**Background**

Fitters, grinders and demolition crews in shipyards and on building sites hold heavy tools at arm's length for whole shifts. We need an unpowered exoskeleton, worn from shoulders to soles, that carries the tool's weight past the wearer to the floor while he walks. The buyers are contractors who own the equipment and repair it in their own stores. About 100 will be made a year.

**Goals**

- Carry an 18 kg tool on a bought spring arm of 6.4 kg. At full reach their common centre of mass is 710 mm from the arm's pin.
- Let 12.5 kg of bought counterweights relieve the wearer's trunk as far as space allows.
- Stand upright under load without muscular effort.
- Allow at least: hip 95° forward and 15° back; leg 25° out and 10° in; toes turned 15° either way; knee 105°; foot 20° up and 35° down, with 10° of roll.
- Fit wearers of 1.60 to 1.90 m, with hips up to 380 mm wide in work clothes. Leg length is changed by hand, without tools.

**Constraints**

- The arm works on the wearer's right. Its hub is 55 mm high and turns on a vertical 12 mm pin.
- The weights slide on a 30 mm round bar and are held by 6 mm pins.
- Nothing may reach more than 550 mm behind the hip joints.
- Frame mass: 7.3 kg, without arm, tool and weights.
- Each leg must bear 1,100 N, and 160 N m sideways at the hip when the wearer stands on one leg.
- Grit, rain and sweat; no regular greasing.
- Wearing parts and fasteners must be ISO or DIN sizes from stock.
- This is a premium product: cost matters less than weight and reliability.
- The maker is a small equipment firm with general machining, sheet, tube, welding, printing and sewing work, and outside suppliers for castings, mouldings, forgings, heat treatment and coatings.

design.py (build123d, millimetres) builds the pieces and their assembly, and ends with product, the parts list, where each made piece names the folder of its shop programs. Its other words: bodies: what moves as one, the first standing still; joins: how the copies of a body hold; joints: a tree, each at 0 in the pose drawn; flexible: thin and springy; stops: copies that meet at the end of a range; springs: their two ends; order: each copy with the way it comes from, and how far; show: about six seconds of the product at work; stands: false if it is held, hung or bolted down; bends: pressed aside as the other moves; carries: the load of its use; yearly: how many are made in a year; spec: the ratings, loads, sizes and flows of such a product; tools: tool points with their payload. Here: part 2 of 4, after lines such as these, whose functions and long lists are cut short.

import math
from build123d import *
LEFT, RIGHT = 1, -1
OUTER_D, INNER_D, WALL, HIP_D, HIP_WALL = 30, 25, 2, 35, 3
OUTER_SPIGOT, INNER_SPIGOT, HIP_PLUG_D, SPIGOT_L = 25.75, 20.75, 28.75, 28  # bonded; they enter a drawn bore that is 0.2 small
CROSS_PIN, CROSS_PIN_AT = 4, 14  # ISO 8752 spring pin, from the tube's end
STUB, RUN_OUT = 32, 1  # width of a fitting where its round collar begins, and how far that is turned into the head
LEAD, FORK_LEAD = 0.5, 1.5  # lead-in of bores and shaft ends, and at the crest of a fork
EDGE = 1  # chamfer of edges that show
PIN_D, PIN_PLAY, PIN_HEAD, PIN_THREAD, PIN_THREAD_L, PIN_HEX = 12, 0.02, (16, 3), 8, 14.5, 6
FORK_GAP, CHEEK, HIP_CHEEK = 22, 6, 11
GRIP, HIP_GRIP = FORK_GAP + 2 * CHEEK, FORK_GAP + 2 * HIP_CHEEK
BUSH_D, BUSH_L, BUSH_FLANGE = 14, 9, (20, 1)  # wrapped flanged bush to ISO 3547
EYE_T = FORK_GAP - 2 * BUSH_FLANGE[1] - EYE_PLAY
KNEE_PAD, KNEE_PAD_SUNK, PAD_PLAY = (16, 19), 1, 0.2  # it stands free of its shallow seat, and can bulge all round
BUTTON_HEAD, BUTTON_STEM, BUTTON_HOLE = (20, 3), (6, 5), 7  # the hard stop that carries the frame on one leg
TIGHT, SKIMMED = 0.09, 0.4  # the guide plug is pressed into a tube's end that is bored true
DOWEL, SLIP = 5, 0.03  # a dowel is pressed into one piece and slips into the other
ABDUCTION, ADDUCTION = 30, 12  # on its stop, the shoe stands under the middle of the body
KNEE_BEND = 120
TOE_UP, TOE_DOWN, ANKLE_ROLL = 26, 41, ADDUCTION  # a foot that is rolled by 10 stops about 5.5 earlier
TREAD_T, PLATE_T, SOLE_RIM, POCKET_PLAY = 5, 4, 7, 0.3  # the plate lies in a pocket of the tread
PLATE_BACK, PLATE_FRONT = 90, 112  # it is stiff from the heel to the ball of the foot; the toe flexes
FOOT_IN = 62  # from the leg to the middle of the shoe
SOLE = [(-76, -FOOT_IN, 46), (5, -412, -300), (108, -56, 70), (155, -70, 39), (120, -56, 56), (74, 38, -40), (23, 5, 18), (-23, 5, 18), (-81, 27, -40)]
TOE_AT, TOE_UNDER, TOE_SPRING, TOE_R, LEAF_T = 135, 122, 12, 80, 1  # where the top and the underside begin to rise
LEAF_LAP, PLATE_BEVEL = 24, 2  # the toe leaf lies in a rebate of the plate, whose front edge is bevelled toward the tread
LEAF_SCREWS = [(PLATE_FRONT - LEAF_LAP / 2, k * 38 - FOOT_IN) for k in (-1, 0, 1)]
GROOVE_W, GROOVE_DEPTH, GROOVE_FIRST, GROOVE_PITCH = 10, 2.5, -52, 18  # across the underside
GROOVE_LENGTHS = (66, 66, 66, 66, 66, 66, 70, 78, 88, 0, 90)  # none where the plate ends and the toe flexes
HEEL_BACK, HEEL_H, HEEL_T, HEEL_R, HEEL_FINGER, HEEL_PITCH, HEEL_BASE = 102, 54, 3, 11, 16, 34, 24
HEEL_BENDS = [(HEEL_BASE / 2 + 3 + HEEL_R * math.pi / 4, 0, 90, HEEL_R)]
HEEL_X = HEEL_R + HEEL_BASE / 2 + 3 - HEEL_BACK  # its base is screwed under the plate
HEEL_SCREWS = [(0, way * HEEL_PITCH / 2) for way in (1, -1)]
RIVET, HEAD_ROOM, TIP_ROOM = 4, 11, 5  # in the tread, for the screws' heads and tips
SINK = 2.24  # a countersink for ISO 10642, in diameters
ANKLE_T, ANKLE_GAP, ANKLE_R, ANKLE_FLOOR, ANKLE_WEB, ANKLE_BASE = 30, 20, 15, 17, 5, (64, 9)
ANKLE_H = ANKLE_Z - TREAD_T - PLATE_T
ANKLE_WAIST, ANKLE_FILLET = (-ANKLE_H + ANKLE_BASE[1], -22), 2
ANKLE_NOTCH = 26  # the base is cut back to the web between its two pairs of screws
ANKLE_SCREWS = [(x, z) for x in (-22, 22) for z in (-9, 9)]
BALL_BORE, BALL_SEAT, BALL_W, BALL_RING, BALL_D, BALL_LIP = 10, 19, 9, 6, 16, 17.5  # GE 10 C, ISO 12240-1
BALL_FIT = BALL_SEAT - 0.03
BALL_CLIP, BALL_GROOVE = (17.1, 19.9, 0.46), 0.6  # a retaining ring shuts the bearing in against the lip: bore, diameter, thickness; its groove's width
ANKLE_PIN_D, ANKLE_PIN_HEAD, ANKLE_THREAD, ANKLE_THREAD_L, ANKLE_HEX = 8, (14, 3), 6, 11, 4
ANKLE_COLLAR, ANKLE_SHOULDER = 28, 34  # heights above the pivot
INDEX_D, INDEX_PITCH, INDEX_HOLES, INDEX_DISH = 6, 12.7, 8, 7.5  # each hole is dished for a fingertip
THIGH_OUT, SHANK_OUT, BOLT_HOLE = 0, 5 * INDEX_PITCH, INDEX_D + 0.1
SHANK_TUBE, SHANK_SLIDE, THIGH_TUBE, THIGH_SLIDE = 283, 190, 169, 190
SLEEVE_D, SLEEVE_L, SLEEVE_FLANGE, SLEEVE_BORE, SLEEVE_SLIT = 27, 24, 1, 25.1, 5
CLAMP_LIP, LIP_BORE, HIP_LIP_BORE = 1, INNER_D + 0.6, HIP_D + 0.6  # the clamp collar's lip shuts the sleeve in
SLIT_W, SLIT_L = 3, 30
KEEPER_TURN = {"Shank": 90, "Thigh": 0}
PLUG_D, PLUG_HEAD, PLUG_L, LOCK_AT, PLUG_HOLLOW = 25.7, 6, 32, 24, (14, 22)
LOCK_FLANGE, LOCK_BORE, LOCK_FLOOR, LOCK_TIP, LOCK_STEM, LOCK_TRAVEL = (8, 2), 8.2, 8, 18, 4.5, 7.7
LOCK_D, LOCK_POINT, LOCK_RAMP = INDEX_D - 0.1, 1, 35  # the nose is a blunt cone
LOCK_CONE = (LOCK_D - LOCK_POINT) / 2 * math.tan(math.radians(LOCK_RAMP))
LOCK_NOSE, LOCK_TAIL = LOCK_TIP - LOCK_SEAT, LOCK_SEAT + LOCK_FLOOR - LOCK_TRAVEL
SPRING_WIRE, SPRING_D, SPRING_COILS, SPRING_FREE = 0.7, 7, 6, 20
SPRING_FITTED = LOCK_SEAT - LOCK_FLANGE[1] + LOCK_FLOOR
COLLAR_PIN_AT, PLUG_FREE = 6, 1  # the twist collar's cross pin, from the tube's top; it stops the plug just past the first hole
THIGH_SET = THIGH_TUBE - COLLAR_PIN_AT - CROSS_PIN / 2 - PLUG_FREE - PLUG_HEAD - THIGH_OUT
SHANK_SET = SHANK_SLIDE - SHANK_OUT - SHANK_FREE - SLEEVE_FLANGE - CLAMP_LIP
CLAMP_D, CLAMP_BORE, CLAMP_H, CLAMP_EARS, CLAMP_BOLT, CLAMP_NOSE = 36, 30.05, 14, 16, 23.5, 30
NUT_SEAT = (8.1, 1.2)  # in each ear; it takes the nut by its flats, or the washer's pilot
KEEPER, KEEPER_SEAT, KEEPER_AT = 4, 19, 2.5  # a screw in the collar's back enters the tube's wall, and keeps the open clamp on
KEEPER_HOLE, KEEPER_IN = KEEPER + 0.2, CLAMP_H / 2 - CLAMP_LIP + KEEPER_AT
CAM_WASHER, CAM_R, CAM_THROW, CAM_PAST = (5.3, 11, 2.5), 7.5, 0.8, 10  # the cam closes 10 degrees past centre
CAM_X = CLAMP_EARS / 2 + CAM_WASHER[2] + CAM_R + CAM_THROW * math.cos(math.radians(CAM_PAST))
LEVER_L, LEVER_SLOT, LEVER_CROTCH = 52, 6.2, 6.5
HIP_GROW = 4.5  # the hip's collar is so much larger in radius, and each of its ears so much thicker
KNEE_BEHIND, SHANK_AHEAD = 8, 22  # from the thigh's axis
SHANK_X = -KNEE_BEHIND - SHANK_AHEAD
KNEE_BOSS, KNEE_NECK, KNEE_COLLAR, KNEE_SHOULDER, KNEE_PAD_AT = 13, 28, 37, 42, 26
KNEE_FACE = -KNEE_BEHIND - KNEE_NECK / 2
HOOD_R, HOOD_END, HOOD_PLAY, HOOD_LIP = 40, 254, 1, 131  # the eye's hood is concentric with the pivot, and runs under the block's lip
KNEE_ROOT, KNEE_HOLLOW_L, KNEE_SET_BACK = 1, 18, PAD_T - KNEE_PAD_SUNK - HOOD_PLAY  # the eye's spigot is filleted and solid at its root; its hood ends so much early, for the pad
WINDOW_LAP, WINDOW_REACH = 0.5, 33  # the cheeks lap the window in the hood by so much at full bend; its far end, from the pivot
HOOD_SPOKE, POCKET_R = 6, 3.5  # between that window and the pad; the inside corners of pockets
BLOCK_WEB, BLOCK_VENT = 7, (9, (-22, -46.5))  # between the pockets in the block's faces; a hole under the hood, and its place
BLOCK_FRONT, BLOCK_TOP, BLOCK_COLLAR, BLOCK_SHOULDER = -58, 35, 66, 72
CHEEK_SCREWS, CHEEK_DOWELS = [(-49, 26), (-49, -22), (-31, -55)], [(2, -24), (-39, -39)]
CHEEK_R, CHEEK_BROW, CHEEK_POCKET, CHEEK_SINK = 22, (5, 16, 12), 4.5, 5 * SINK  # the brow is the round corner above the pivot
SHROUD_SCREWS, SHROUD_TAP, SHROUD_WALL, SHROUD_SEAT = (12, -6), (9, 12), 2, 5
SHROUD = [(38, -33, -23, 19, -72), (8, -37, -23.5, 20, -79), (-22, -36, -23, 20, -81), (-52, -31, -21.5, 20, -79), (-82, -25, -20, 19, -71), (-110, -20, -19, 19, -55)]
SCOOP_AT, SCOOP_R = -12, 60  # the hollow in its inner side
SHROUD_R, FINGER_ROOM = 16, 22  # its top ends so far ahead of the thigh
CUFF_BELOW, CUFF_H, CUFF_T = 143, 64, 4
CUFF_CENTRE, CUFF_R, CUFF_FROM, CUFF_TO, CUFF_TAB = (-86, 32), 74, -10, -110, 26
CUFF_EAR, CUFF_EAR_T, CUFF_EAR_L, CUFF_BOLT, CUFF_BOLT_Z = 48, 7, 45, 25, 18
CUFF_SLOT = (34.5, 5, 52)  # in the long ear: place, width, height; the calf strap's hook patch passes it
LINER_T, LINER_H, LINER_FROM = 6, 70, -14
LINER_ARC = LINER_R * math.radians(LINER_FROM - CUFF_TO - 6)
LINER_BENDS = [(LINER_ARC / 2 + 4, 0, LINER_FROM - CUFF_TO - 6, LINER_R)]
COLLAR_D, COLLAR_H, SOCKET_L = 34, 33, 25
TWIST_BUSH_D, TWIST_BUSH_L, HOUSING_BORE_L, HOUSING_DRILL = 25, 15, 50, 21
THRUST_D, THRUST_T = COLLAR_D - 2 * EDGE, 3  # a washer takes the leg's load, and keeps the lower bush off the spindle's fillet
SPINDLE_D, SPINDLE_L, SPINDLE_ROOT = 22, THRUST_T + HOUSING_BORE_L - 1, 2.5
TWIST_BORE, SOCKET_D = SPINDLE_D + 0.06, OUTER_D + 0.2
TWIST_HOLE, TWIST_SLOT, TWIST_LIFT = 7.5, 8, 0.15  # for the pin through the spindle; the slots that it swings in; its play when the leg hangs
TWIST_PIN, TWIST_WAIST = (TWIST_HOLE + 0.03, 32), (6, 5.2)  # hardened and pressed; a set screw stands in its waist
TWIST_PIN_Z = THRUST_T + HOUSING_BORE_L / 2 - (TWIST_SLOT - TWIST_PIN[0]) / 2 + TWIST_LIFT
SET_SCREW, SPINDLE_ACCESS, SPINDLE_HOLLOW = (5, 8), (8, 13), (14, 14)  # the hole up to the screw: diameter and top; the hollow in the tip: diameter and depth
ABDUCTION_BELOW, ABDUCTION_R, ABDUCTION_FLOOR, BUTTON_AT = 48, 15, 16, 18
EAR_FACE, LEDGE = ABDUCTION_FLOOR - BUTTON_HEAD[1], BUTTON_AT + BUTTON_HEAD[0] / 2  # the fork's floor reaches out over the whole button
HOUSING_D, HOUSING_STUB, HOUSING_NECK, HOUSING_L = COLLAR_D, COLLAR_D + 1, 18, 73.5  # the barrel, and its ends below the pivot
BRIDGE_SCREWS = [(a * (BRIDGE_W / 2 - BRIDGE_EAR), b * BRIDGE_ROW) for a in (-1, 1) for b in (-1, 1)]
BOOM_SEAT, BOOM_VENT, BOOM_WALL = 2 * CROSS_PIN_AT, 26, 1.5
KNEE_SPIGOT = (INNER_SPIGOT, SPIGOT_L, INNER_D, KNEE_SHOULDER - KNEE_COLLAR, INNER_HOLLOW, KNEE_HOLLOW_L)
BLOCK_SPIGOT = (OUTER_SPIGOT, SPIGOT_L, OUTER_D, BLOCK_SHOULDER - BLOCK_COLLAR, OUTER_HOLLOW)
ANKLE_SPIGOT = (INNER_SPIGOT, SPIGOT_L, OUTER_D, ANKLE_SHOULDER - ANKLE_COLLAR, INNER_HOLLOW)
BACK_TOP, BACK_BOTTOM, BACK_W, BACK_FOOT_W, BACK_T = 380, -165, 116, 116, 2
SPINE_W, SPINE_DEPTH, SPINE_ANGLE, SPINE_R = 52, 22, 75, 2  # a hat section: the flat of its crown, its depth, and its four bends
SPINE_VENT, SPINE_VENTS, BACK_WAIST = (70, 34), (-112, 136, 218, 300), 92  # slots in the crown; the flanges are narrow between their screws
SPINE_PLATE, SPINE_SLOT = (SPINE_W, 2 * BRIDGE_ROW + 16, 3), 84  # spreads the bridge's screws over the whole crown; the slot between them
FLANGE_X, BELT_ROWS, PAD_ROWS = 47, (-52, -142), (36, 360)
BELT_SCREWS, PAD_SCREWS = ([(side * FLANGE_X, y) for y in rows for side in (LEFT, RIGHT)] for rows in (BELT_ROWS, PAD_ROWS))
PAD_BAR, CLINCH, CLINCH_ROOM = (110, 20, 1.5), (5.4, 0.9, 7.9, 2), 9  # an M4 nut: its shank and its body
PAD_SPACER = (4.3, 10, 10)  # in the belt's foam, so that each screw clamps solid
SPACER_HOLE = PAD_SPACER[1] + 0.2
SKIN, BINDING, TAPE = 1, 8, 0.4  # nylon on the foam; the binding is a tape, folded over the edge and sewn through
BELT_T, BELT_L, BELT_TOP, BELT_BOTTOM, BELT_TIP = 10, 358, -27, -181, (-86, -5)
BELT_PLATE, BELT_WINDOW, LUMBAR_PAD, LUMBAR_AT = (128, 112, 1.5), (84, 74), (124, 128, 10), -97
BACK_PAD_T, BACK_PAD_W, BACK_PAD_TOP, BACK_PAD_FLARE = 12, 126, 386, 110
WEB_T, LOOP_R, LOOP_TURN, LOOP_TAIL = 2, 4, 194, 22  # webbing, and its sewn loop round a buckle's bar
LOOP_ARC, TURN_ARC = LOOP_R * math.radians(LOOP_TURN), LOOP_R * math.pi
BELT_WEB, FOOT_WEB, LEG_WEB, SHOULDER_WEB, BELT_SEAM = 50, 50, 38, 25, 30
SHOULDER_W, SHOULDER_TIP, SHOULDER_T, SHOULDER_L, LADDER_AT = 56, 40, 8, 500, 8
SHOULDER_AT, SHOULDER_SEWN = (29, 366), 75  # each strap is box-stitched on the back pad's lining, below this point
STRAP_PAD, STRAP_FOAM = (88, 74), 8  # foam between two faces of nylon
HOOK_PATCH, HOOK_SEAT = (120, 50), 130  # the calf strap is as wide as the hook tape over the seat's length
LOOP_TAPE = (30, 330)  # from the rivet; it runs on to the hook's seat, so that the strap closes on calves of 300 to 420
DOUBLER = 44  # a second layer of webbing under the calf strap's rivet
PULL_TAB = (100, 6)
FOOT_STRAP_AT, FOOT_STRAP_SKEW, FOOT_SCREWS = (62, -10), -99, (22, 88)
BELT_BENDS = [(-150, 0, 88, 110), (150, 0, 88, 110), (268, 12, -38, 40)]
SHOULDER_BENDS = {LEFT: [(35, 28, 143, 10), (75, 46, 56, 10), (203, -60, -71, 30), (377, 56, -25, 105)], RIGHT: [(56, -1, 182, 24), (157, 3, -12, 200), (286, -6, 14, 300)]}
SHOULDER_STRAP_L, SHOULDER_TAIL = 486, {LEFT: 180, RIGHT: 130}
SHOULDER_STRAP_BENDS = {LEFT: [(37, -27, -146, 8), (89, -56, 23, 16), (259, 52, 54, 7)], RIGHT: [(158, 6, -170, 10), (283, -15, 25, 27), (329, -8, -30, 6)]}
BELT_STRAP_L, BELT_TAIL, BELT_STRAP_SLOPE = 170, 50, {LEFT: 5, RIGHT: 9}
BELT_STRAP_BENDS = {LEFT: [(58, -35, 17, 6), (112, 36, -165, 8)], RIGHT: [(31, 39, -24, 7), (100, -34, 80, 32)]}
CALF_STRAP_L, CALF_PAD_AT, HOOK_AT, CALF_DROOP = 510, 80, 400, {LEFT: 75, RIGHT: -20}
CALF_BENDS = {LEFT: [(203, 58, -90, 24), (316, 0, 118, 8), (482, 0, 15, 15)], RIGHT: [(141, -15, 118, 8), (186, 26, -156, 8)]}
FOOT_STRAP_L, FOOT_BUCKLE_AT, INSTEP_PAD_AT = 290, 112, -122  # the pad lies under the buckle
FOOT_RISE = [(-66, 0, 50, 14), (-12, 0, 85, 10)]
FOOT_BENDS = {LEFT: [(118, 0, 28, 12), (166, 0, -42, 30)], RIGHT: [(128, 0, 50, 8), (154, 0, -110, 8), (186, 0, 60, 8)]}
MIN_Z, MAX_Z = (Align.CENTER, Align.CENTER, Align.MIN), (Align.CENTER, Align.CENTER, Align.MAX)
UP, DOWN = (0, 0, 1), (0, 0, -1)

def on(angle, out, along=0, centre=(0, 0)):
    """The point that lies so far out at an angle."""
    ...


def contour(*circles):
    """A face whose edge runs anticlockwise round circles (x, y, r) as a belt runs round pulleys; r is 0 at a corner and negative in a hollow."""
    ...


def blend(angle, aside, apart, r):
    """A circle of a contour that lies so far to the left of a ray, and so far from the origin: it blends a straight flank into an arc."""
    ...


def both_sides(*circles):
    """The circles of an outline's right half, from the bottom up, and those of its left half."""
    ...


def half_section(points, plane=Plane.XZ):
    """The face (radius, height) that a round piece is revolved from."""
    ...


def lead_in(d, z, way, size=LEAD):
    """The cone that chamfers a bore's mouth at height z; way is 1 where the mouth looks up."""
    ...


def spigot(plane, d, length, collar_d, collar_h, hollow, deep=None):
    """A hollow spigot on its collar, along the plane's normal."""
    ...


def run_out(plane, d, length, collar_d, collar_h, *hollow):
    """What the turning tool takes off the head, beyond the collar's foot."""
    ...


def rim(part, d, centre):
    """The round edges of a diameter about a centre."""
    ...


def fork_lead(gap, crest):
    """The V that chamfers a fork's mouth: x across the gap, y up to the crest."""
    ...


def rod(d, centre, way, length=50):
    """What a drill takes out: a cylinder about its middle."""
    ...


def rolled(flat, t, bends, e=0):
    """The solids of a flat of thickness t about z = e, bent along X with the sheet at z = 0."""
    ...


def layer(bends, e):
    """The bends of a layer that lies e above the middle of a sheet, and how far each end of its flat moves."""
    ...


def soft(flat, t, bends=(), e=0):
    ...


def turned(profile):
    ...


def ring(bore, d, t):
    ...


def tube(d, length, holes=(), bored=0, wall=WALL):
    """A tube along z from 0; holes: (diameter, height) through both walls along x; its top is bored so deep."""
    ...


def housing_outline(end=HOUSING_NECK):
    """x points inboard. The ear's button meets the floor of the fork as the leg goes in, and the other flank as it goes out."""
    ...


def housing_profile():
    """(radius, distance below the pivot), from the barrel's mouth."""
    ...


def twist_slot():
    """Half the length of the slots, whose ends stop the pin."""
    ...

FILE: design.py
def make_twist_housing():
    """An eye for the abduction pin, on a barrel for the spindle's bushes."""
    down, floor, r = Plane((0, 0, 0), z_dir=(0, -1, 0)), HOUSING_L - HOUSING_BORE_L, TWIST_BUSH_D / 2
    inside = [(0, floor - 0.3 * HOUSING_DRILL), (HOUSING_DRILL / 2, floor), (r, floor), (r, HOUSING_L - LEAD), (r + LEAD, HOUSING_L), (0, HOUSING_L)]
    with BuildPart() as housing:
        extrude(housing_outline(), amount=EYE_T / 2, both=True)
        add(down * turned([(0, HOUSING_L), *housing_profile(), (0, HOUSING_NECK)]))
        add(down * turned(inside), mode=Mode.SUBTRACT)
        add(down * Pos(0, 0, HOUSING_NECK - RUN_OUT) * ring(HOUSING_D, 2 * STUB, RUN_OUT), mode=Mode.SUBTRACT)
        Hole(BUSH_D / 2)
        add([lead_in(BUSH_D, way * EYE_T / 2, way) for way in (1, -1)], mode=Mode.SUBTRACT)
        add(Rot(0, 0, -ADDUCTION) * rod(BUTTON_STEM[0], (BUTTON_AT, EAR_FACE, 0), (0, 1, 0), 2 * BUTTON_HOLE), mode=Mode.SUBTRACT)
        with BuildSketch():
            with Locations((0, HOUSING_BORE_L / 2 - HOUSING_L)):
                SlotOverall(2 * twist_slot(), TWIST_SLOT)
        extrude(amount=OUTER_D, both=True, mode=Mode.SUBTRACT)
    return housing.part


def collar_profile():
    r, d = SPINDLE_D / 2, COLLAR_D / 2
    return [(r - EDGE, SPINDLE_L), (r, SPINDLE_L - EDGE), (r, 0), (d - EDGE, 0), (d, -EDGE), (d, EDGE - COLLAR_H), (d - EDGE, -COLLAR_H)]


def make_twist_collar():
    """Its two cross holes clock the twist stop to the thigh tube; they lie fore and aft, where the leg's sideways bending is nil."""
    r, floor, (hollow, deep), (access, top) = SOCKET_D / 2, SOCKET_L - COLLAR_H, SPINDLE_HOLLOW, SPINDLE_ACCESS
    tip = [(0, SPINDLE_L - deep - 0.3 * hollow), (hollow / 2, SPINDLE_L - deep), (hollow / 2, SPINDLE_L)]
    socket = [(r + LEAD, -COLLAR_H), (r, LEAD - COLLAR_H), (r, floor), (access / 2, floor), (access / 2, top), (SET_SCREW[0] / 2, top), (SET_SCREW[0] / 2, TWIST_PIN_Z), (0, TWIST_PIN_Z)]
    with BuildPart() as collar:
        revolve(half_section(tip + collar_profile() + socket), Axis.Z)
        fillet(rim(collar, SPINDLE_D, Vector()), SPINDLE_ROOT)
        add([rod(d, (0, 0, z), (0, 1, 0)) for d, z in ((TWIST_HOLE, TWIST_PIN_Z), (CROSS_PIN, floor - COLLAR_PIN_AT))], mode=Mode.SUBTRACT)
    return collar.part


def twist_pin_profile(stock=0):
    r, half = TWIST_PIN[0] / 2 + stock, TWIST_PIN[1] / 2
    return [(r - LEAD - stock, half), (r, half - LEAD - stock), (r, LEAD + stock - half), (r - LEAD - stock, -half)]


def make_twist_pin():
    (waist, width), half = TWIST_WAIST, TWIST_PIN[1] / 2
    with BuildPart() as pin:
        revolve(half_section([(0, half), *twist_pin_profile(), (0, -half)]), Axis.Z)
        add(Pos(0, 0, -width / 2) * ring(waist, 2 * waist, width), mode=Mode.SUBTRACT)
    return pin.part


def thrust_bore():
    """From the face that lies on the collar, where it clears the fillet."""
    r = SPINDLE_D / 2 + 0.15
    return [(r + SPINDLE_ROOT, 0), (r, SPINDLE_ROOT), (r, THRUST_T)]


def make_thrust_washer():
    return turned([*thrust_bore(), (THRUST_D / 2, THRUST_T), (THRUST_D / 2, 0)])


def index_holes(slide_top, out):
    return [slide_top - LOCK_AT + out - k * INDEX_PITCH for k in range(INDEX_HOLES)]


def outer_tube(length, index, pin_at, keeper):
    """The mouth is at z = 0: bored for the sleeve, slit on both sides, and drilled across for the clamp's keeper, at that angle. The index holes look along +x."""
    with BuildPart() as piece:
        add(tube(OUTER_D, length, [(CROSS_PIN, length - pin_at)]))
        Cylinder(SLEEVE_D / 2, SLEEVE_L, align=MIN_Z, mode=Mode.SUBTRACT)
        with Locations(*[Plane((OUTER_D / 2, 0, z), z_dir=(1, 0, 0)) for z in index]):
            CounterSinkHole(INDEX_D / 2, INDEX_DISH / 2, 3 * WALL, counter_sink_angle=90)
        add(rod(KEEPER_HOLE, (0, 0, KEEPER_IN - SLEEVE_FLANGE), (*on(keeper, 1), 0)), mode=Mode.SUBTRACT)
        with BuildSketch(Plane.XZ.rotated((0, 0, keeper))):
            SlotOverall(2 * SLIT_L, SLIT_W, rotation=90)
        extrude(amount=OUTER_D, both=True, mode=Mode.SUBTRACT)
    return piece.part


def make_thigh_tube():
    return outer_tube(THIGH_TUBE, index_holes(THIGH_SET, THIGH_OUT), COLLAR_PIN_AT, KEEPER_TURN["Thigh"])


def make_shank_tube():
    return outer_tube(SHANK_TUBE, index_holes(SHANK_SET, SHANK_OUT), CROSS_PIN_AT, KEEPER_TURN["Shank"])


def slide(length):
    with BuildPart() as piece:
        add(tube(INNER_D, length, [(CROSS_PIN, CROSS_PIN_AT)], PLUG_L + 1))
        add(rod(INDEX_D, (INNER_D / 2, 0, length - LOCK_AT), (1, 0, 0), 10), mode=Mode.SUBTRACT)
        add(lead_in(INNER_D - 2 * WALL, 0, -1, KNEE_ROOT), mode=Mode.SUBTRACT)
    return piece.part


def make_thigh_slide():
    return slide(THIGH_SLIDE)


def make_shank_slide():
    return slide(SHANK_SLIDE)


def sleeve_profile():
    r = (SLEEVE_D - 0.05) / 2
    return [(r - 0.3, SLEEVE_L), (r, SLEEVE_L - EDGE), (r, 0), (OUTER_D / 2 - 0.1, 0), (OUTER_D / 2 - 0.1, -SLEEVE_FLANGE)]


def make_sleeve():
    """The keeper's tip stands in its slit. It is sprung off the slide when worn."""
    with BuildPart() as sleeve:
        revolve(half_section(sleeve_profile() + [(SLEEVE_BORE / 2, -SLEEVE_FLANGE), (SLEEVE_BORE / 2, SLEEVE_L)]), Axis.Z)
        with Locations((0, OUTER_D / 2, 0)):
            Box(SLEEVE_SLIT, OUTER_D, 4 * SLEEVE_L, mode=Mode.SUBTRACT)
    return sleeve.part


def plug_profile():
    r = (INNER_D + SKIMMED + TIGHT) / 2 - WALL
    return [(r - EDGE, -PLUG_L), (r, EDGE - PLUG_L), (r, 0), (PLUG_D / 2, 0), (PLUG_D / 2, PLUG_HEAD - EDGE), (PLUG_D / 2 - EDGE, PLUG_HEAD)]


def make_guide_plug():
    with BuildPart() as plug:
        revolve(half_section([(0, -PLUG_L), *plug_profile(), (0, PLUG_HEAD)]), Axis.Z)
        add(rod(PLUG_HOLLOW[0], (0, 0, PLUG_HEAD), UP, 2 * PLUG_HOLLOW[1]), mode=Mode.SUBTRACT)
        add(rod(LOCK_BORE, (15 - LOCK_FLOOR, 0, -LOCK_AT), (1, 0, 0), 30), mode=Mode.SUBTRACT)
    return plug.part


def make_lock_pin():
    """A snap button: once a finger has pressed it flush, its cone rides under the wall between two holes."""
    r, (flange, t) = LOCK_D / 2, LOCK_FLANGE
    with BuildPart() as pin:
        Cylinder(r, LOCK_NOSE - LOCK_CONE, align=MIN_Z)
        with Locations((0, 0, LOCK_NOSE)):
            Cone(r, LOCK_POINT / 2, LOCK_CONE, align=MAX_Z)
        Cylinder(flange / 2, t, align=MAX_Z)
        Cylinder(LOCK_STEM / 2, LOCK_TAIL, align=MAX_Z)
    return pin.part


def make_lock_spring():
    return ring(SPRING_D - 2 * SPRING_WIRE, SPRING_D, SPRING_FITTED)


def clamp_outline(grow):
    x, r = CLAMP_EARS / 2 + grow, 3.2
    half = [(x - 2, 2 - CLAMP_NOSE - grow, 2), blend(-90, x + r, CLAMP_D / 2 + grow + r + 0.2, -r), (0, 0, CLAMP_D / 2 + grow), (4, keeper_seat(grow) - 2, 2)]
    return contour(*half, *[(-u, v, radius) for u, v, radius in half[::-1]])


def keeper_seat(grow):
    """At the hip the keeper's tip stays off the tube that slides inside."""
    return KEEPER_SEAT + grow + LEAD * bool(grow)


def nut_seat(way, grow):
    """In the outer face of an ear, open toward the nose."""
    half, r = NUT_SEAT[0] / 2, 3.2
    corners = [(y - grow, z, r) for y, z in ((-CLAMP_NOSE - 5, r - half), (2 - CLAMP_BOLT, r - half), (2 - CLAMP_BOLT, half - r), (-CLAMP_NOSE - 5, half - r))]
    return Plane.YZ.offset(way * (CLAMP_EARS / 2 + grow - NUT_SEAT[1])) * contour(*corners)


def clamp_collar(grow, lip):
    """Its lip is at -z; the lever goes on either ear."""
    bore, nose = CLAMP_BORE + 2 * grow, CLAMP_NOSE + grow
    with BuildPart() as collar:
        extrude(clamp_outline(grow), amount=CLAMP_H / 2, both=True)
        chamfer(collar.edges().filter_by(Axis.Z, reverse=True), LEAD)
        Hole(lip / 2)
        with Locations((0, 0, CLAMP_LIP)):
            Cylinder(bore / 2, CLAMP_H, mode=Mode.SUBTRACT)
        add(lead_in(bore, CLAMP_H / 2, 1), mode=Mode.SUBTRACT)
        with Locations((0, -nose)):
            Box(SLIT_W, 2 * nose, CLAMP_H, mode=Mode.SUBTRACT)
        add([rod(5.5, (0, -CLAMP_BOLT - grow, 0), (1, 0, 0)), rod(KEEPER, (0, keeper_seat(grow), KEEPER_AT), (0, 1, 0), 12)], mode=Mode.SUBTRACT)
        for way in (1, -1):
            extrude(nut_seat(way, grow), amount=5, dir=(way, 0, 0), mode=Mode.SUBTRACT)
    return collar.part


def make_clamp_collar():
    return clamp_collar(0, LIP_BORE)


def make_hip_collar():
    return clamp_collar(HIP_GROW, HIP_LIP_BORE)


def lever_outline():
    """About the lever's pin. Shut, its hollow side lies on the collar."""
    return contour((*on(180 + CAM_PAST, CAM_THROW), CAM_R), (2, LEVER_L, 2.5), (-CAM_X, CLAMP_BOLT, -CLAMP_D / 2))


def make_clamp_lever():
    with BuildPart() as lever:
        extrude(lever_outline(), amount=CLAMP_H / 2, both=True)
        chamfer(lever.edges().filter_by(Axis.Z, reverse=True), LEAD)
        with Locations((0, LEVER_CROTCH - 15)):
            Box(30, 30, LEVER_SLOT, mode=Mode.SUBTRACT)
        Hole(DOWEL / 2)
    return lever.part


def cam_washer_profile():
    """From its pilot, which fills the seat in the ear."""
    pilot, (_, d, t) = (NUT_SEAT[0] - 0.1) / 2, CAM_WASHER
    return [(pilot, -NUT_SEAT[1]), (pilot, 0), (d / 2, 0), (d / 2, t)]


def make_cam_washer():
    return turned([(CAM_WASHER[0] / 2, -NUT_SEAT[1]), *cam_washer_profile(), (CAM_WASHER[0] / 2, CAM_WASHER[2])])


# ---------------------------------------------------------------- knee and shank

def knee_eye_outline(end=KNEE_COLLAR):
    """The hood fills the knee's top at every angle. Its end face carries the pad, in a room that block and cheeks close."""
    rear, r = KNEE_FACE + KNEE_NECK, 6.5
    return contour((rear, end, 0), (KNEE_FACE, end, 0), blend(90, r - KNEE_FACE, HOOD_R + r, -r), (0, 0, HOOD_R), blend(HOOD_END, -KNEE_SET_BACK - 2, HOOD_R - 2, 2),
                   blend(HOOD_END, r - KNEE_SET_BACK, KNEE_BOSS + r, -r), (0, 0, KNEE_BOSS), blend(90, -rear - r, KNEE_BOSS + r, -r))


def hood_window():
    """It stays between the cheeks at every angle of the knee, so that no finger gets into it."""
    r, spoke, (x, y, brow) = POCKET_R, -KNEE_SET_BACK - HOOD_SPOKE - POCKET_R, CHEEK_BROW
    return contour((*on(KNEE_BEND, x, y), brow - WINDOW_LAP), blend(HOOD_END, spoke, WINDOW_REACH - r, r), blend(HOOD_END, spoke, KNEE_BOSS + 1 + r, r),
                   (0, 0, -KNEE_BOSS - 1), blend(90, KNEE_BOSS + 3, KNEE_BOSS + 1 + r, r))


def make_knee_eye():
    with BuildPart() as eye:
        extrude(knee_eye_outline(), amount=EYE_T / 2, both=True)
        extrude(hood_window(), amount=EYE_T, both=True, mode=Mode.SUBTRACT)
        neck = Plane((-KNEE_BEHIND, KNEE_SHOULDER, 0), z_dir=(0, 1, 0))
        add(spigot(neck, *KNEE_SPIGOT))
        fillet(rim(eye, INNER_SPIGOT, neck.origin), KNEE_ROOT)
        add(run_out(neck, *KNEE_SPIGOT), mode=Mode.SUBTRACT)
        Hole(BUSH_D / 2)
        add([lead_in(BUSH_D, way * EYE_T / 2, way) for way in (1, -1)], mode=Mode.SUBTRACT)
        with Locations(Rot(0, 0, HOOD_END) * Pos(KNEE_PAD_AT, -KNEE_SET_BACK)):
            Box(KNEE_PAD[0], 2 * KNEE_PAD_SUNK, EYE_T, mode=Mode.SUBTRACT)
        add(rod(CROSS_PIN, (-KNEE_BEHIND, KNEE_SHOULDER + CROSS_PIN_AT, 0), (1, 0, 0)), mode=Mode.SUBTRACT)
    return eye.part


def knee_block_outline(end=BLOCK_COLLAR):
    """The wall under the pivot takes the eye's pad when the knee is straight, and the eye's neck on its tip when it is fully bent."""
    front, rear, room, boss = SHANK_X - STUB / 2, SHANK_X + STUB / 2, HOOD_R + HOOD_PLAY, KNEE_BOSS + HOOD_PLAY
    bent, neck, r = 90 - KNEE_BEND, KNEE_FACE + KNEE_NECK, 6.5
    wall = [(rear + 8, -58, -8), (*on(bent, 19, -neck - 2), 2), blend(bent, -neck - 6, boss + 6, 6), (0, 0, -boss),
            blend(HOOD_END, HOOD_PLAY + 6, boss + 6, 6), blend(HOOD_END, HOOD_PLAY - r, room - r, -r)]
    return contour((front, -end, 0), (rear, -end, 0), *wall, (0, 0, -room), blend(HOOD_LIP, 0, room + 1, 1),
                   (BLOCK_FRONT + 3, BLOCK_TOP - 3, 3), (BLOCK_FRONT + 20, -22, 20), (front - 20, -62, -20))


def block_pocket():
    """In each face, along the front; the cheek and the shroud cover it."""
    r, wall, half = POCKET_R, HOOD_R + HOOD_PLAY + 2.5, (16, -12)
    return contour(*[(BLOCK_FRONT - 4, y, r) for y in half], blend(180, -half[1], wall + r, r), (0, 0, -wall), blend(180, -half[0], wall + r, r))


def make_knee_block():
    with BuildPart() as block:
        extrude(knee_block_outline(), amount=FORK_GAP / 2, both=True)
        for way in (1, -1):
            extrude(Pos(0, 0, way * BLOCK_WEB / 2) * block_pocket(), amount=FORK_GAP, dir=(0, 0, way), mode=Mode.SUBTRACT)
        neck = Plane((SHANK_X, -BLOCK_SHOULDER, 0), z_dir=(0, -1, 0))
        add(spigot(neck, *BLOCK_SPIGOT))
        add(run_out(neck, *BLOCK_SPIGOT), mode=Mode.SUBTRACT)
        with Locations(*CHEEK_SCREWS):
            Hole(2.5)
        with Locations(*CHEEK_DOWELS):
            Hole(DOWEL / 2)
        with Locations(BLOCK_VENT[1]):
            Hole(BLOCK_VENT[0] / 2)
        for d, deep in zip((4, 3.3), SHROUD_TAP):
            add([rod(d, (BLOCK_FRONT, y, 0), (1, 0, 0), 2 * deep) for y in SHROUD_SCREWS], mode=Mode.SUBTRACT)
        with Locations((SHANK_X, -BLOCK_SHOULDER - CROSS_PIN_AT)):
            Hole(CROSS_PIN / 2)
    return block.part


def cheek_outline():
    return contour((BLOCK_FRONT + 3, BLOCK_TOP - 3, 3), (BLOCK_FRONT + 20, -22, 20), (-39, -59, 6), (-25, -57, 8), (0, 0, CHEEK_R), CHEEK_BROW, (-24, BLOCK_TOP - 20, 20))


def cheek_pocket():
    """A recess with three arms, inside a rim; it runs round the seats of the pivot, the screws and the dowels."""
    r, (top, front, _) = POCKET_R, CHEEK_SCREWS
    return contour((-50, 13, r), (-50, -9, r), (*front, -9), (-26, -44, r), (-19, -44, r), (-9, -31, r), (0, 0, -12.5), (5, 18, r), (-20, 27, r), (-36, 27, r), (*top, -9))


def make_left_cheek():
    """Outside on the left knee, inside on the right; z = 0 lies on the block."""
    with BuildPart() as cheek:
        extrude(cheek_outline(), amount=CHEEK)
        chamfer(cheek.edges().group_by(Axis.Z)[-1], EDGE)
        extrude(Pos(0, 0, CHEEK) * cheek_pocket(), amount=-CHEEK_POCKET, mode=Mode.SUBTRACT)
        Hole(PIN_D / 2)
        add([lead_in(PIN_D, CHEEK, 1), lead_in(PIN_D, 0, -1)], mode=Mode.SUBTRACT)
        with Locations(*[(x, y, CHEEK) for x, y in CHEEK_SCREWS]):
            CounterSinkHole(2.75, CHEEK_SINK / 2, counter_sink_angle=90)
        with Locations(*CHEEK_DOWELS):
            Hole((DOWEL + SLIP) / 2)
    return cheek.part


def make_right_cheek():
    with BuildPart() as cheek:
        add(mirror(make_left_cheek(), Plane.XY, mode=Mode.PRIVATE))
    return cheek.part


def shroud_body(wall):
    """A loft through rounded sections, open to the rear; with a wall, the room inside it."""
    wires = []
    for y, inner, beside, outer, front in SHROUD:
        r = SHROUD_R - wall
        section = contour((60, beside + wall, 0), (60, outer - wall, 0), (front + SHROUD_R, outer - SHROUD_R, r), (front + SHROUD_R, inner + SHROUD_R, r),
                          (SCOOP_AT, beside - SCOOP_R, -SCOOP_R - wall))
        wires.append(Plane.XZ.offset(-y) * section.outer_wire())
    return Solid.make_loft(wires)


def make_left_shroud():
    """Covers the knee's front and inner side, and runs down to the cuff. The red cheek shows through its open outer side."""
    top, bottom = SHROUD[0][0], SHROUD[-1][0]
    side = contour((-100, 60, 0), (-100, -130, 0), (-22, -130, 0), (-4, -62, -22), (0, -4, 26), (-2, 10, 22), (-22, 44, -10), (-32, 60, 0))
    window = contour((BLOCK_FRONT - 0.5, 60, 0), (BLOCK_FRONT + 20, -22, 20.5), (-40, -66, 7), (40, -73, 0), (40, 60, 0))
    with BuildPart() as shroud:
        add(shroud_body(0))
        add(split(shroud_body(SHROUD_WALL), Plane.XZ.offset(SHROUD_WALL - top), Keep.TOP, mode=Mode.PRIVATE), mode=Mode.SUBTRACT)
        extrude(side, amount=50, both=True, mode=Mode.INTERSECT)
        extrude(Pos(0, 0, FORK_GAP / 2 + 1) * window, amount=30, mode=Mode.SUBTRACT)
        with Locations((KNEE_FACE - FINGER_ROOM + 50, top, 50 - GRIP / 2)):
            Box(100, 10, 100, mode=Mode.SUBTRACT)
        for y in SHROUD_SCREWS:
            add(rod(12, (BLOCK_FRONT - 20, y, 0), (1, 0, 0), 40) & shroud_body(1))
            add([rod(4.5, (BLOCK_FRONT, y, 0), (1, 0, 0)), rod(8, (BLOCK_FRONT - SHROUD_SEAT - 25, y, 0), (1, 0, 0))], mode=Mode.SUBTRACT)
    return shroud.part


def make_right_shroud():
    with BuildPart() as shroud:
        add(mirror(make_left_shroud(), Plane.XY, mode=Mode.PRIVATE))
    return shroud.part


CUFF_END = Pos(*on(CUFF_TO, CUFF_R, 0, CUFF_CENTRE)) * Rot(0, 0, CUFF_TO - 90)  # x along the tab, y away from the shin


def make_shin_cuff():
    """A slit ring on the shank tube, with a band round the front of the shin; turned over, it fits the other leg."""
    with BuildPart() as cuff:
        with BuildSketch() as plan:
            with BuildLine(mode=Mode.PRIVATE) as band:
                CenterArc(CUFF_CENTRE, CUFF_R, CUFF_FROM, CUFF_TO - CUFF_FROM)
                PolarLine(on(CUFF_TO, CUFF_R, 0, CUFF_CENTRE), CUFF_TAB, CUFF_TO - 90)
            trace(band.line, CUFF_T)
            Circle(OUTER_D / 2 + CUFF_T)
            fillet(plan.vertices().filter_by(lambda v: abs(math.hypot(v.X, v.Y) - OUTER_D / 2 - CUFF_T) < 0.01 and v.X < -15), 4)
            with Locations(Rot(0, 0, CUFF_EAR)):
                with Locations((0, -1 - CUFF_EAR_T / 2)):
                    Rectangle(CUFF_EAR_L, CUFF_EAR_T, align=(Align.MIN, Align.CENTER))
                with Locations((0, 1 + CUFF_EAR_T / 2)):
                    Rectangle(CUFF_BOLT + 6, CUFF_EAR_T, align=(Align.MIN, Align.CENTER))
                Rectangle(CUFF_EAR_L, 2, align=(Align.MIN, Align.CENTER), mode=Mode.SUBTRACT)
            Circle(OUTER_D / 2 + 0.1, mode=Mode.SUBTRACT)
        extrude(amount=CUFF_H / 2, both=True)
        with Locations(Rot(0, 0, CUFF_EAR)):
            add([rod(4.5, (CUFF_BOLT, 0, way * CUFF_BOLT_Z), (0, 1, 0), 20) for way in (1, -1)], mode=Mode.SUBTRACT)
            with Locations((CUFF_SLOT[0], 0, 0)):
                Box(CUFF_SLOT[1], 3 * CUFF_EAR_T, CUFF_SLOT[2], mode=Mode.SUBTRACT)
        add(CUFF_END * rod(RIVET + 0.2, (CUFF_TAB / 2, 0, 0), (0, 1, 0), 10), mode=Mode.SUBTRACT)
    return cuff.part


def pad_flat(length, width, r=12):
    with BuildSketch() as flat:
        RectangleRounded(length, width, r)
    return flat.sketch


def liner_flat():
    return Pos(LINER_ARC / 2 + 4, 0) * pad_flat(LINER_ARC + 14, LINER_H, 6)


def make_cuff_liner():
    return soft(liner_flat(), LINER_T, LINER_BENDS)


# ---------------------------------------------------------------- ankle and foot

def ankle_eye_outline(end=ANKLE_COLLAR):
    """Its two flanks land on the floor of the bracket's fork, toe up and toe down."""
    front, rear, out = -90 - TOE_UP, -90 + TOE_DOWN, ANKLE_FLOOR - 2
    neck = [(STUB / 2 + 8, 14, -8), (STUB / 2, end, 0)]
    return contour((0, 0, ANKLE_R), (*on(rear, out, 5), 2), (*on(rear, out, 14), 2), *both_sides(*neck), (*on(front, out, -14), 2), (*on(front, out, -5), 2))


def make_ankle_eye():
    with BuildPart() as eye:
        extrude(ankle_eye_outline(), amount=BALL_W / 2, both=True)
        neck = Plane((0, ANKLE_SHOULDER, 0), z_dir=(0, 1, 0))
        add(spigot(neck, *ANKLE_SPIGOT))
        add(run_out(neck, *ANKLE_SPIGOT), mode=Mode.SUBTRACT)
        Hole(BALL_LIP / 2)
        with Locations((0, 0, -BALL_RING / 2)):
            Cylinder(BALL_FIT / 2, BALL_W, align=MIN_Z, mode=Mode.SUBTRACT)
        with Locations((0, 0, BALL_RING / 2)):
            Cylinder(BALL_CLIP[1] / 2, BALL_GROOVE, align=MIN_Z, mode=Mode.SUBTRACT)
        add(lead_in(BALL_SEAT, BALL_W / 2, 1), mode=Mode.SUBTRACT)
        with Locations((0, ANKLE_SHOULDER + CROSS_PIN_AT)):
            Hole(CROSS_PIN / 2)
    return eye.part


def ankle_bracket_outline():
    return contour(*both_sides((ANKLE_BASE[0] / 2 - 3, 3 - ANKLE_H, 3), (18, -20, 5), (0, 0, ANKLE_R)))


def ankle_notch():
    return Pos(0, -ANKLE_H) * pad_flat(ANKLE_NOTCH, 4 * ANKLE_BASE[1], 6.5)


def make_ankle_bracket():
    low, high = ANKLE_WAIST
    with BuildPart() as bracket:
        extrude(ankle_bracket_outline(), amount=ANKLE_T / 2, both=True)
        with BuildSketch(Plane.YZ):
            with Locations(*[((low + high) / 2, way * (ANKLE_WEB / 2 + 10)) for way in (1, -1)]):
                RectangleRounded(high - low, 20, ANKLE_FILLET)
            with Locations((25 - ANKLE_FLOOR, 0)):
                Rectangle(50, ANKLE_GAP)
        extrude(amount=50, both=True, mode=Mode.SUBTRACT)
        for way in (1, -1):
            extrude(Pos(0, 0, way * ANKLE_WEB / 2) * ankle_notch(), amount=ANKLE_T, dir=(0, 0, way), mode=Mode.SUBTRACT)
        extrude(Plane.ZY * fork_lead(ANKLE_GAP, ANKLE_R), amount=ANKLE_R, both=True, mode=Mode.SUBTRACT)
        Hole(ANKLE_PIN_D / 2)
        add([lead_in(ANKLE_PIN_D, way * ANKLE_T / 2, way) for way in (1, -1)], mode=Mode.SUBTRACT)
        add([rod(5, (x, -ANKLE_H, z), (0, 1, 0), 30) for x, z in ANKLE_SCREWS], mode=Mode.SUBTRACT)
    return bracket.part


def sole_flat(side, inset, start=-200, end=200):
    """The sole's plan between two places: x forward from the ankle, y to the wearer's left."""
    with BuildSketch() as flat:
        add(contour(*[(x, y, r - inset) for x, y, r in SOLE]))
        with Locations(((start + end) / 2, 0)):
            Rectangle(end - start, 400, mode=Mode.INTERSECT)
        if side == RIGHT:
            mirror(about=Plane.XZ, mode=Mode.REPLACE)
    return flat.sketch


def on_sole(side, points):
    return [(x, side * y) for x, y in points]


def heel_screws(side):
    return on_sole(side, [(HEEL_X, y - FOOT_IN) for _, y in HEEL_SCREWS])


def strap_screws(side):
    return on_sole(side, [on(FOOT_STRAP_SKEW, x, 0, FOOT_STRAP_AT) for x in FOOT_SCREWS])


def sole_plate_flat(side):
    return pierced(sole_flat(side, SOLE_RIM, -PLATE_BACK, PLATE_FRONT), ANKLE_SCREWS, 5.5)


def under_bevel(play=0):
    """What lies under the bevel of the plate's front edge; the top of the sole is at z = 0."""
    x = PLATE_FRONT - PLATE_BEVEL + play
    return Solid.extrude(Plane.XZ.offset(-200) * contour((x, -PLATE_T, 0), (x + PLATE_T, -PLATE_T, 0), (x + PLATE_T, 0, 0)), (0, -400, 0))


def make_sole_plate(side):
    with BuildPart() as plate:
        extrude(sole_plate_flat(side), amount=PLATE_T / 2, both=True)
        add(Pos(0, 0, PLATE_T / 2) * under_bevel(), mode=Mode.SUBTRACT)
        with Locations((PLATE_FRONT, 0, PLATE_T / 2)):
            Box(2 * LEAF_LAP, 400, 2 * LEAF_T, mode=Mode.SUBTRACT)
        with Locations(*[(x, y, PLATE_T / 2) for x, y in heel_screws(side)]):
            CounterSinkHole(2.25, 4 * SINK / 2, counter_sink_angle=90)
        with Locations(*strap_screws(side), *on_sole(side, LEAF_SCREWS)):
            Hole(2)
    return plate.part


def make_left_sole_plate():
    return make_sole_plate(LEFT)


def make_right_sole_plate():
    return make_sole_plate(RIGHT)


def toe_leaf(side):
    """A springy sheet that is screwed to the plate and bonded on the tread's toe: it bridges the line where the sole flexes, and keeps the toe from folding under."""
    radius = TOE_R + LEAF_T / 2
    flat = pierced(sole_flat(side, SOLE_RIM, PLATE_FRONT - LEAF_LAP + POCKET_PLAY), on_sole(side, LEAF_SCREWS), 4.5)
    return flat, LEAF_T, [(TOE_AT + radius * math.radians(TOE_SPRING) / 2, 0, TOE_SPRING, radius)]


def make_left_toe_leaf():
    return soft(*toe_leaf(LEFT))

def make_right_toe_leaf():
    return soft(*toe_leaf(RIGHT))


def above_sole(z, start=TOE_AT):
    """All that lies above a level which rises at the toe; the top of the sole is at z = 0."""
    centre, r = (start, TOE_R), TOE_R - z
    tip = on(TOE_SPRING, 120, -r, centre)
    return Solid.extrude(Plane.XZ.offset(-200) * contour((-200, z, 0), (*centre, r), (*tip, 0), (tip[0], 60, 0), (-200, 60, 0)), (0, -400, 0))


def tread_blank(side):
    """The tread with its grooves, and without the pockets in its top."""
    bottom = -PLATE_T - TREAD_T
    with BuildPart() as blank:
        extrude(sole_flat(side, 0), amount=30, both=True)
        add(above_sole(bottom, TOE_UNDER), mode=Mode.INTERSECT)
        add(above_sole(0), mode=Mode.SUBTRACT)
        with BuildSketch(Plane.XY.offset(bottom)):
            for k, length in enumerate(GROOVE_LENGTHS):
                if length:
                    with Locations((GROOVE_FIRST + k * GROOVE_PITCH, -side * FOOT_IN)):
                        SlotOverall(length, GROOVE_W, rotation=90)
        extrude(amount=GROOVE_DEPTH, mode=Mode.SUBTRACT)
    return blank.part


def make_tread(side):
    inset, under = SOLE_RIM - POCKET_PLAY, PLATE_T + HEEL_T
    with BuildPart() as tread:
        add(tread_blank(side))
        pocket = extrude(sole_flat(side, inset, -PLATE_BACK - POCKET_PLAY, PLATE_FRONT + POCKET_PLAY), amount=PLATE_T, both=True, mode=Mode.PRIVATE)
        add(pocket - under_bevel(POCKET_PLAY), mode=Mode.SUBTRACT)
        add(extrude(sole_flat(side, inset, PLATE_FRONT), amount=30, both=True, mode=Mode.PRIVATE) & above_sole(-LEAF_T), mode=Mode.SUBTRACT)
        with BuildSketch():
            with Locations(Pos(HEEL_X, -side * FOOT_IN) * Rot(0, 0, 180)):
                add(heel_flat())
                Rectangle(2 * (HEEL_X + HEEL_BACK + 1), 100, mode=Mode.INTERSECT)
            offset(amount=POCKET_PLAY)
            with Locations(*ANKLE_SCREWS):
                Circle(HEAD_ROOM / 2)
        extrude(amount=-under, mode=Mode.SUBTRACT)
        with Locations(*heel_screws(side)):
            Hole(TIP_ROOM / 2)
    return tread.part


def make_left_tread():
    return make_tread(LEFT)


def make_right_tread():
    return make_tread(RIGHT)


def heel_flat():
    """Two fingers on a base; x runs to the rear from the screws."""
    tip, half = HEEL_BENDS[0][0] + HEEL_R * math.pi / 4 + HEEL_H - HEEL_R, (HEEL_PITCH + HEEL_FINGER) / 2
    return contour((4 - HEEL_BASE / 2, half - 4, 4), (4 - HEEL_BASE / 2, 4 - half, 4), (tip - 6, 6 - half, 6), (tip - 6, HEEL_FINGER - half - 6, 6),
                   (4, 0, HEEL_FINGER - half), (tip - 6, half - HEEL_FINGER + 6, 6), (tip - 6, half - 6, 6))


def make_heel_stop():
    return soft(pierced(heel_flat(), HEEL_SCREWS, 4), HEEL_T, HEEL_BENDS)


# ---------------------------------------------------------------- back frame and harness; x across, y up

def spine_bends():
    """The centres of the bends at the crown and at the flange, and the flat between them."""
    crown, rise, apart, a = (SPINE_W / 2, SPINE_DEPTH - SPINE_R), SPINE_DEPTH - 2 * SPINE_R - BACK_T, 2 * SPINE_R + BACK_T, math.radians(SPINE_ANGLE)
    run = (apart + rise * math.cos(a)) / math.sin(a)
    return crown, (crown[0] + run, SPINE_R + BACK_T), math.sqrt(run ** 2 + rise ** 2 - apart ** 2)


def back_flat(spread=0):
    """The back frame seen from behind; with each flange spread outward, its blank."""
    waist = [(BACK_WAIST / 2 + 60, y, -60) for y in (130, BACK_TOP - 85)]
    circles = [(BACK_FOOT_W / 2 - 20, BACK_BOTTOM + 20, 20), (BACK_FOOT_W / 2 - 60, 20, 60), *waist, (BACK_W / 2 - 20, BACK_TOP - 20, 20)]
    with BuildSketch() as flat:
        add(contour(*both_sides(*[(x + spread, y, r) for x, y, r in circles])))
        with Locations(*[(0, y) for y in SPINE_VENTS]):
            SlotOverall(*SPINE_VENT, rotation=90, mode=Mode.SUBTRACT)
    return pierced(pierced(flat.sketch, [(x + math.copysign(spread, x), y) for x, y in BELT_SCREWS + PAD_SCREWS], 4.5), BRIDGE_SCREWS, 6.6)


def make_back_frame():
    """z runs to the rear from the face of the flanges."""
    (crown, flange, _), edge, outer = spine_bends(), BACK_FOOT_W, SPINE_R + BACK_T
    right = [(*crown, -SPINE_R), (*flange, outer), (edge, 0, 0), (edge, BACK_T, 0), (*flange, -SPINE_R), (*crown, outer)]
    with BuildPart() as frame:
        extrude(Plane.XZ * contour(*both_sides(*right)), amount=BACK_TOP + 1, both=True)
        extrude(back_flat(), amount=2 * SPINE_DEPTH, both=True, mode=Mode.INTERSECT)
    return frame.part


def spine_plate_flat():
    with BuildSketch() as flat:
        RectangleRounded(*SPINE_PLATE[:2], 6)
        SlotOverall(SPINE_SLOT, BOOM_VENT, rotation=90, mode=Mode.SUBTRACT)
    return pierced(flat.sketch, BRIDGE_SCREWS, 6.6)


def make_spine_plate():
    return soft(spine_plate_flat(), SPINE_PLATE[2])


def make_pad_spacer():
    return ring(*PAD_SPACER)


def belt_outline(inset, e=0):
    (low, high), shift = BELT_TIP, layer(BELT_BENDS, e)[1]
    tip = {way: [(way * (BELT_L - 12) + shift[way].X, y + shift[way].Y, 12) for y in (low + 12, high - 12)] for way in shift}
    bottom, top = BELT_BOTTOM + 150, BELT_TOP + 300
    circles = [(40, bottom, 150), *tip[1], (150, top, -300), (-150, top, -300), *tip[-1][::-1], (-40, bottom, 150)]
    return contour(*[(x, y, r - inset) for x, y, r in circles])


def pierced(face, points, d):
    with BuildSketch() as flat:
        add(face)
        with Locations(*points):
            Circle(d / 2, mode=Mode.SUBTRACT)
    return flat.sketch


def belt_foam():
    return pierced(belt_outline(TAPE), BELT_SCREWS, SPACER_HOLE), BELT_T - 2 * SKIN, BELT_BENDS


def belt_skin(face):
    """The nylon on the foam's inner (1) or outer (-1) face."""
    e = face * (BELT_T - SKIN) / 2
    return pierced(belt_outline(TAPE, e), BELT_SCREWS, SPACER_HOLE), SKIN, layer(BELT_BENDS, e)[0]


def binding(edge, inner, core, t, bends=()):
    """Tape folded round a pad of thickness t: the rim between two outlines, less the pad's core. It sinks into the nylon that it is sewn through."""
    with BuildPart() as tape:
        add(rolled(edge - inner, t, bends))
        add(rolled(core, t - 2 * TAPE, bends), mode=Mode.SUBTRACT)
    return tape.part


def belt_binding(side):
    """Round the edge of one wing, from the spine to the spine."""
    wing = belt_outline(0) & Pos(side * 500, 0) * Face.make_rect(1000, 1000)
    return binding(wing, belt_outline(BINDING), belt_outline(TAPE), BELT_T, [b for b in BELT_BENDS if b[0] * side > 0])


def make_belt_foam():
    return soft(*belt_foam())


def make_belt_shell():
    return soft(*belt_skin(-1))


def make_belt_lining():
    return soft(*belt_skin(1))


def belt_plate_flat():
    return pierced(Pos(0, LUMBAR_AT) * (pad_flat(*BELT_PLATE[:2], 8) - pad_flat(*BELT_WINDOW)), BELT_SCREWS, CLINCH[0])


def make_belt_plate():
    return soft(belt_plate_flat(), BELT_PLATE[2])


def back_pad_outline(inset):
    half = BACK_PAD_W / 2
    circles = both_sides((BACK_PAD_FLARE - 18, BELT_TOP + 19, 18), (half + 50, 72, -50), (half - 20, BACK_PAD_TOP - 20, 20))
    return contour(*[(x, y, r - inset) for x, y, r in circles])


def back_foam():
    return pierced(back_pad_outline(TAPE), PAD_SCREWS, CLINCH_ROOM), BACK_PAD_T - 2 * SKIN


def back_shell():
    """Heavy nylon, clamped between the bars and the frame; the seam round the edge brings it the pull of the straps."""
    return pierced(back_pad_outline(TAPE), PAD_SCREWS, 4.5), SKIN


def back_lining():
    return back_pad_outline(TAPE), SKIN


def pad_bar_flat():
    return pierced(pad_flat(*PAD_BAR[:2], 8), [(side * FLANGE_X, 0) for side in (LEFT, RIGHT)], CLINCH[0])


def make_back_foam():
    return soft(*back_foam())


def make_back_shell():
    return soft(*back_shell())


def make_back_lining():
    return soft(*back_lining())


def make_pad_bar():
    return soft(pad_bar_flat(), PAD_BAR[2])


def back_binding():
    return binding(back_pad_outline(0), back_pad_outline(BINDING), back_pad_outline(TAPE), BACK_PAD_T)


def make_lumbar_pad():
    return soft(pad_flat(*LUMBAR_PAD[:2]), LUMBAR_PAD[2])


def make_strap_pad():
    return soft(pad_flat(*STRAP_PAD), STRAP_FOAM)


def make_pad_face():
    return soft(pad_flat(*STRAP_PAD), SKIN)


def webbing(start, end, width, holes=()):
    face = contour((start, -width / 2, 0), (end, -width / 2, 0), (end, width / 2, 0), (start, width / 2, 0))
    return pierced(face, holes, RIVET + 0.2) if holes else face


def shoulder_layer(side, t, e, inset, start):
    bends, shift = layer(SHOULDER_BENDS[side], e)
    half, tip, x, y = SHOULDER_W / 2, SHOULDER_TIP / 2, SHOULDER_L + shift[1].X, shift[1].Y
    circles = [(start, half - 8, 8), (start, 8 - half, 8), (x - 110, y + 200 - half, 200), (x - 8, y + 8 - tip, 8), (x - 8, y + tip - 8, 8), (x - 110, y + half - 200, 200)]
    return contour(*[(u, v, r - inset) for u, v, r in circles]), t, bends


def shoulder_shell(side):
    """The nylon outside of a padded shoulder strap; behind x = 0 it is sewn on the back pad."""
    return shoulder_layer(side, WEB_T, (WEB_T - SHOULDER_T) / 2, 0, 8 - SHOULDER_SEWN)


def shoulder_pad(side):
    return shoulder_layer(side, SHOULDER_T - WEB_T, WEB_T / 2, 3, -8)


def shoulder_strap(side):
    """The free tail is at -x; the strap turns round the ladder lock's bar and runs to the foot of the back pad."""
    tail = SHOULDER_TAIL[side]
    return webbing(-tail, SHOULDER_STRAP_L - tail, SHOULDER_WEB), WEB_T, [(5 + TURN_ARC / 2, 0, 180, LOOP_R), *SHOULDER_STRAP_BENDS[side]]


def belt_strap(side):
    """Sewn on the belt's tip at x = 0, and let right out: its tail is pulled through the buckle, for waists of 800 to 1,070."""
    bar = BELT_STRAP_L
    return webbing(-22, bar + TURN_ARC + BELT_TAIL, BELT_WEB), WEB_T, [*BELT_STRAP_BENDS[side], (bar + TURN_ARC / 2, 0, 180, LOOP_R)]


def calf_strap(side):
    """It goes round the calf, through the cuff's ear and back on itself, where its hook patch closes on its loop tape."""
    with BuildSketch() as flat:
        add(webbing(-DOUBLER / 2, CALF_STRAP_L, LEG_WEB, [(0, 0)]))
        with Locations((HOOK_AT, 0)):
            RectangleRounded(HOOK_SEAT, HOOK_PATCH[1], 5)
    return flat.sketch, WEB_T, CALF_BENDS[side]


def loop_tape(side):
    """Sewn on the calf strap's outer face."""
    return soft(webbing(*LOOP_TAPE, LEG_WEB), WEB_T, [bend for bend in CALF_BENDS[side] if bend[0] < LOOP_TAPE[1]], WEB_T)


def strap_doubler():
    return webbing(-DOUBLER / 2, DOUBLER / 2, LEG_WEB, [(0, 0)]), WEB_T


def make_strap_doubler():
    return soft(*strap_doubler())


def foot_strap(side):
    """It closes round boots of 320 to 390."""
    loop = (-FOOT_BUCKLE_AT - LOOP_ARC / 2, 0, -LOOP_TURN, LOOP_R)
    rise = [(x, side * slant, angle, r) for x, slant, angle, r in FOOT_RISE]
    return webbing(-FOOT_BUCKLE_AT - LOOP_ARC - LOOP_TAIL, FOOT_STRAP_L, FOOT_WEB, [(x, 0) for x in FOOT_SCREWS]), WEB_T, [loop, *rise, *FOOT_BENDS[side]]


def make_left_shoulder_shell():
    return soft(*shoulder_shell(LEFT))


def make_right_shoulder_shell():
    return soft(*shoulder_shell(RIGHT))


def make_left_shoulder_pad():
    return soft(*shoulder_pad(LEFT))


def make_right_shoulder_pad():
    return soft(*shoulder_pad(RIGHT))


def make_left_shoulder_strap():
    return soft(*shoulder_strap(LEFT))


def make_right_shoulder_strap():
    return soft(*shoulder_strap(RIGHT))


def make_left_belt_strap():
    return soft(*belt_strap(LEFT))


def make_right_belt_strap():
    return soft(*belt_strap(RIGHT))


def make_left_calf_strap():
    return soft(*calf_strap(LEFT))


def make_right_calf_strap():
    return soft(*calf_strap(RIGHT))


def make_left_foot_strap():
    return soft(*foot_strap(LEFT))


def make_right_foot_strap():
    return soft(*foot_strap(RIGHT))


def pull_tab():
    return webbing(-15, PULL_TAB[0] - 15, PULL_TAB[1]), WEB_T, [(45, 20, 25, 60)]


def make_pull_tab():
    return soft(*pull_tab())
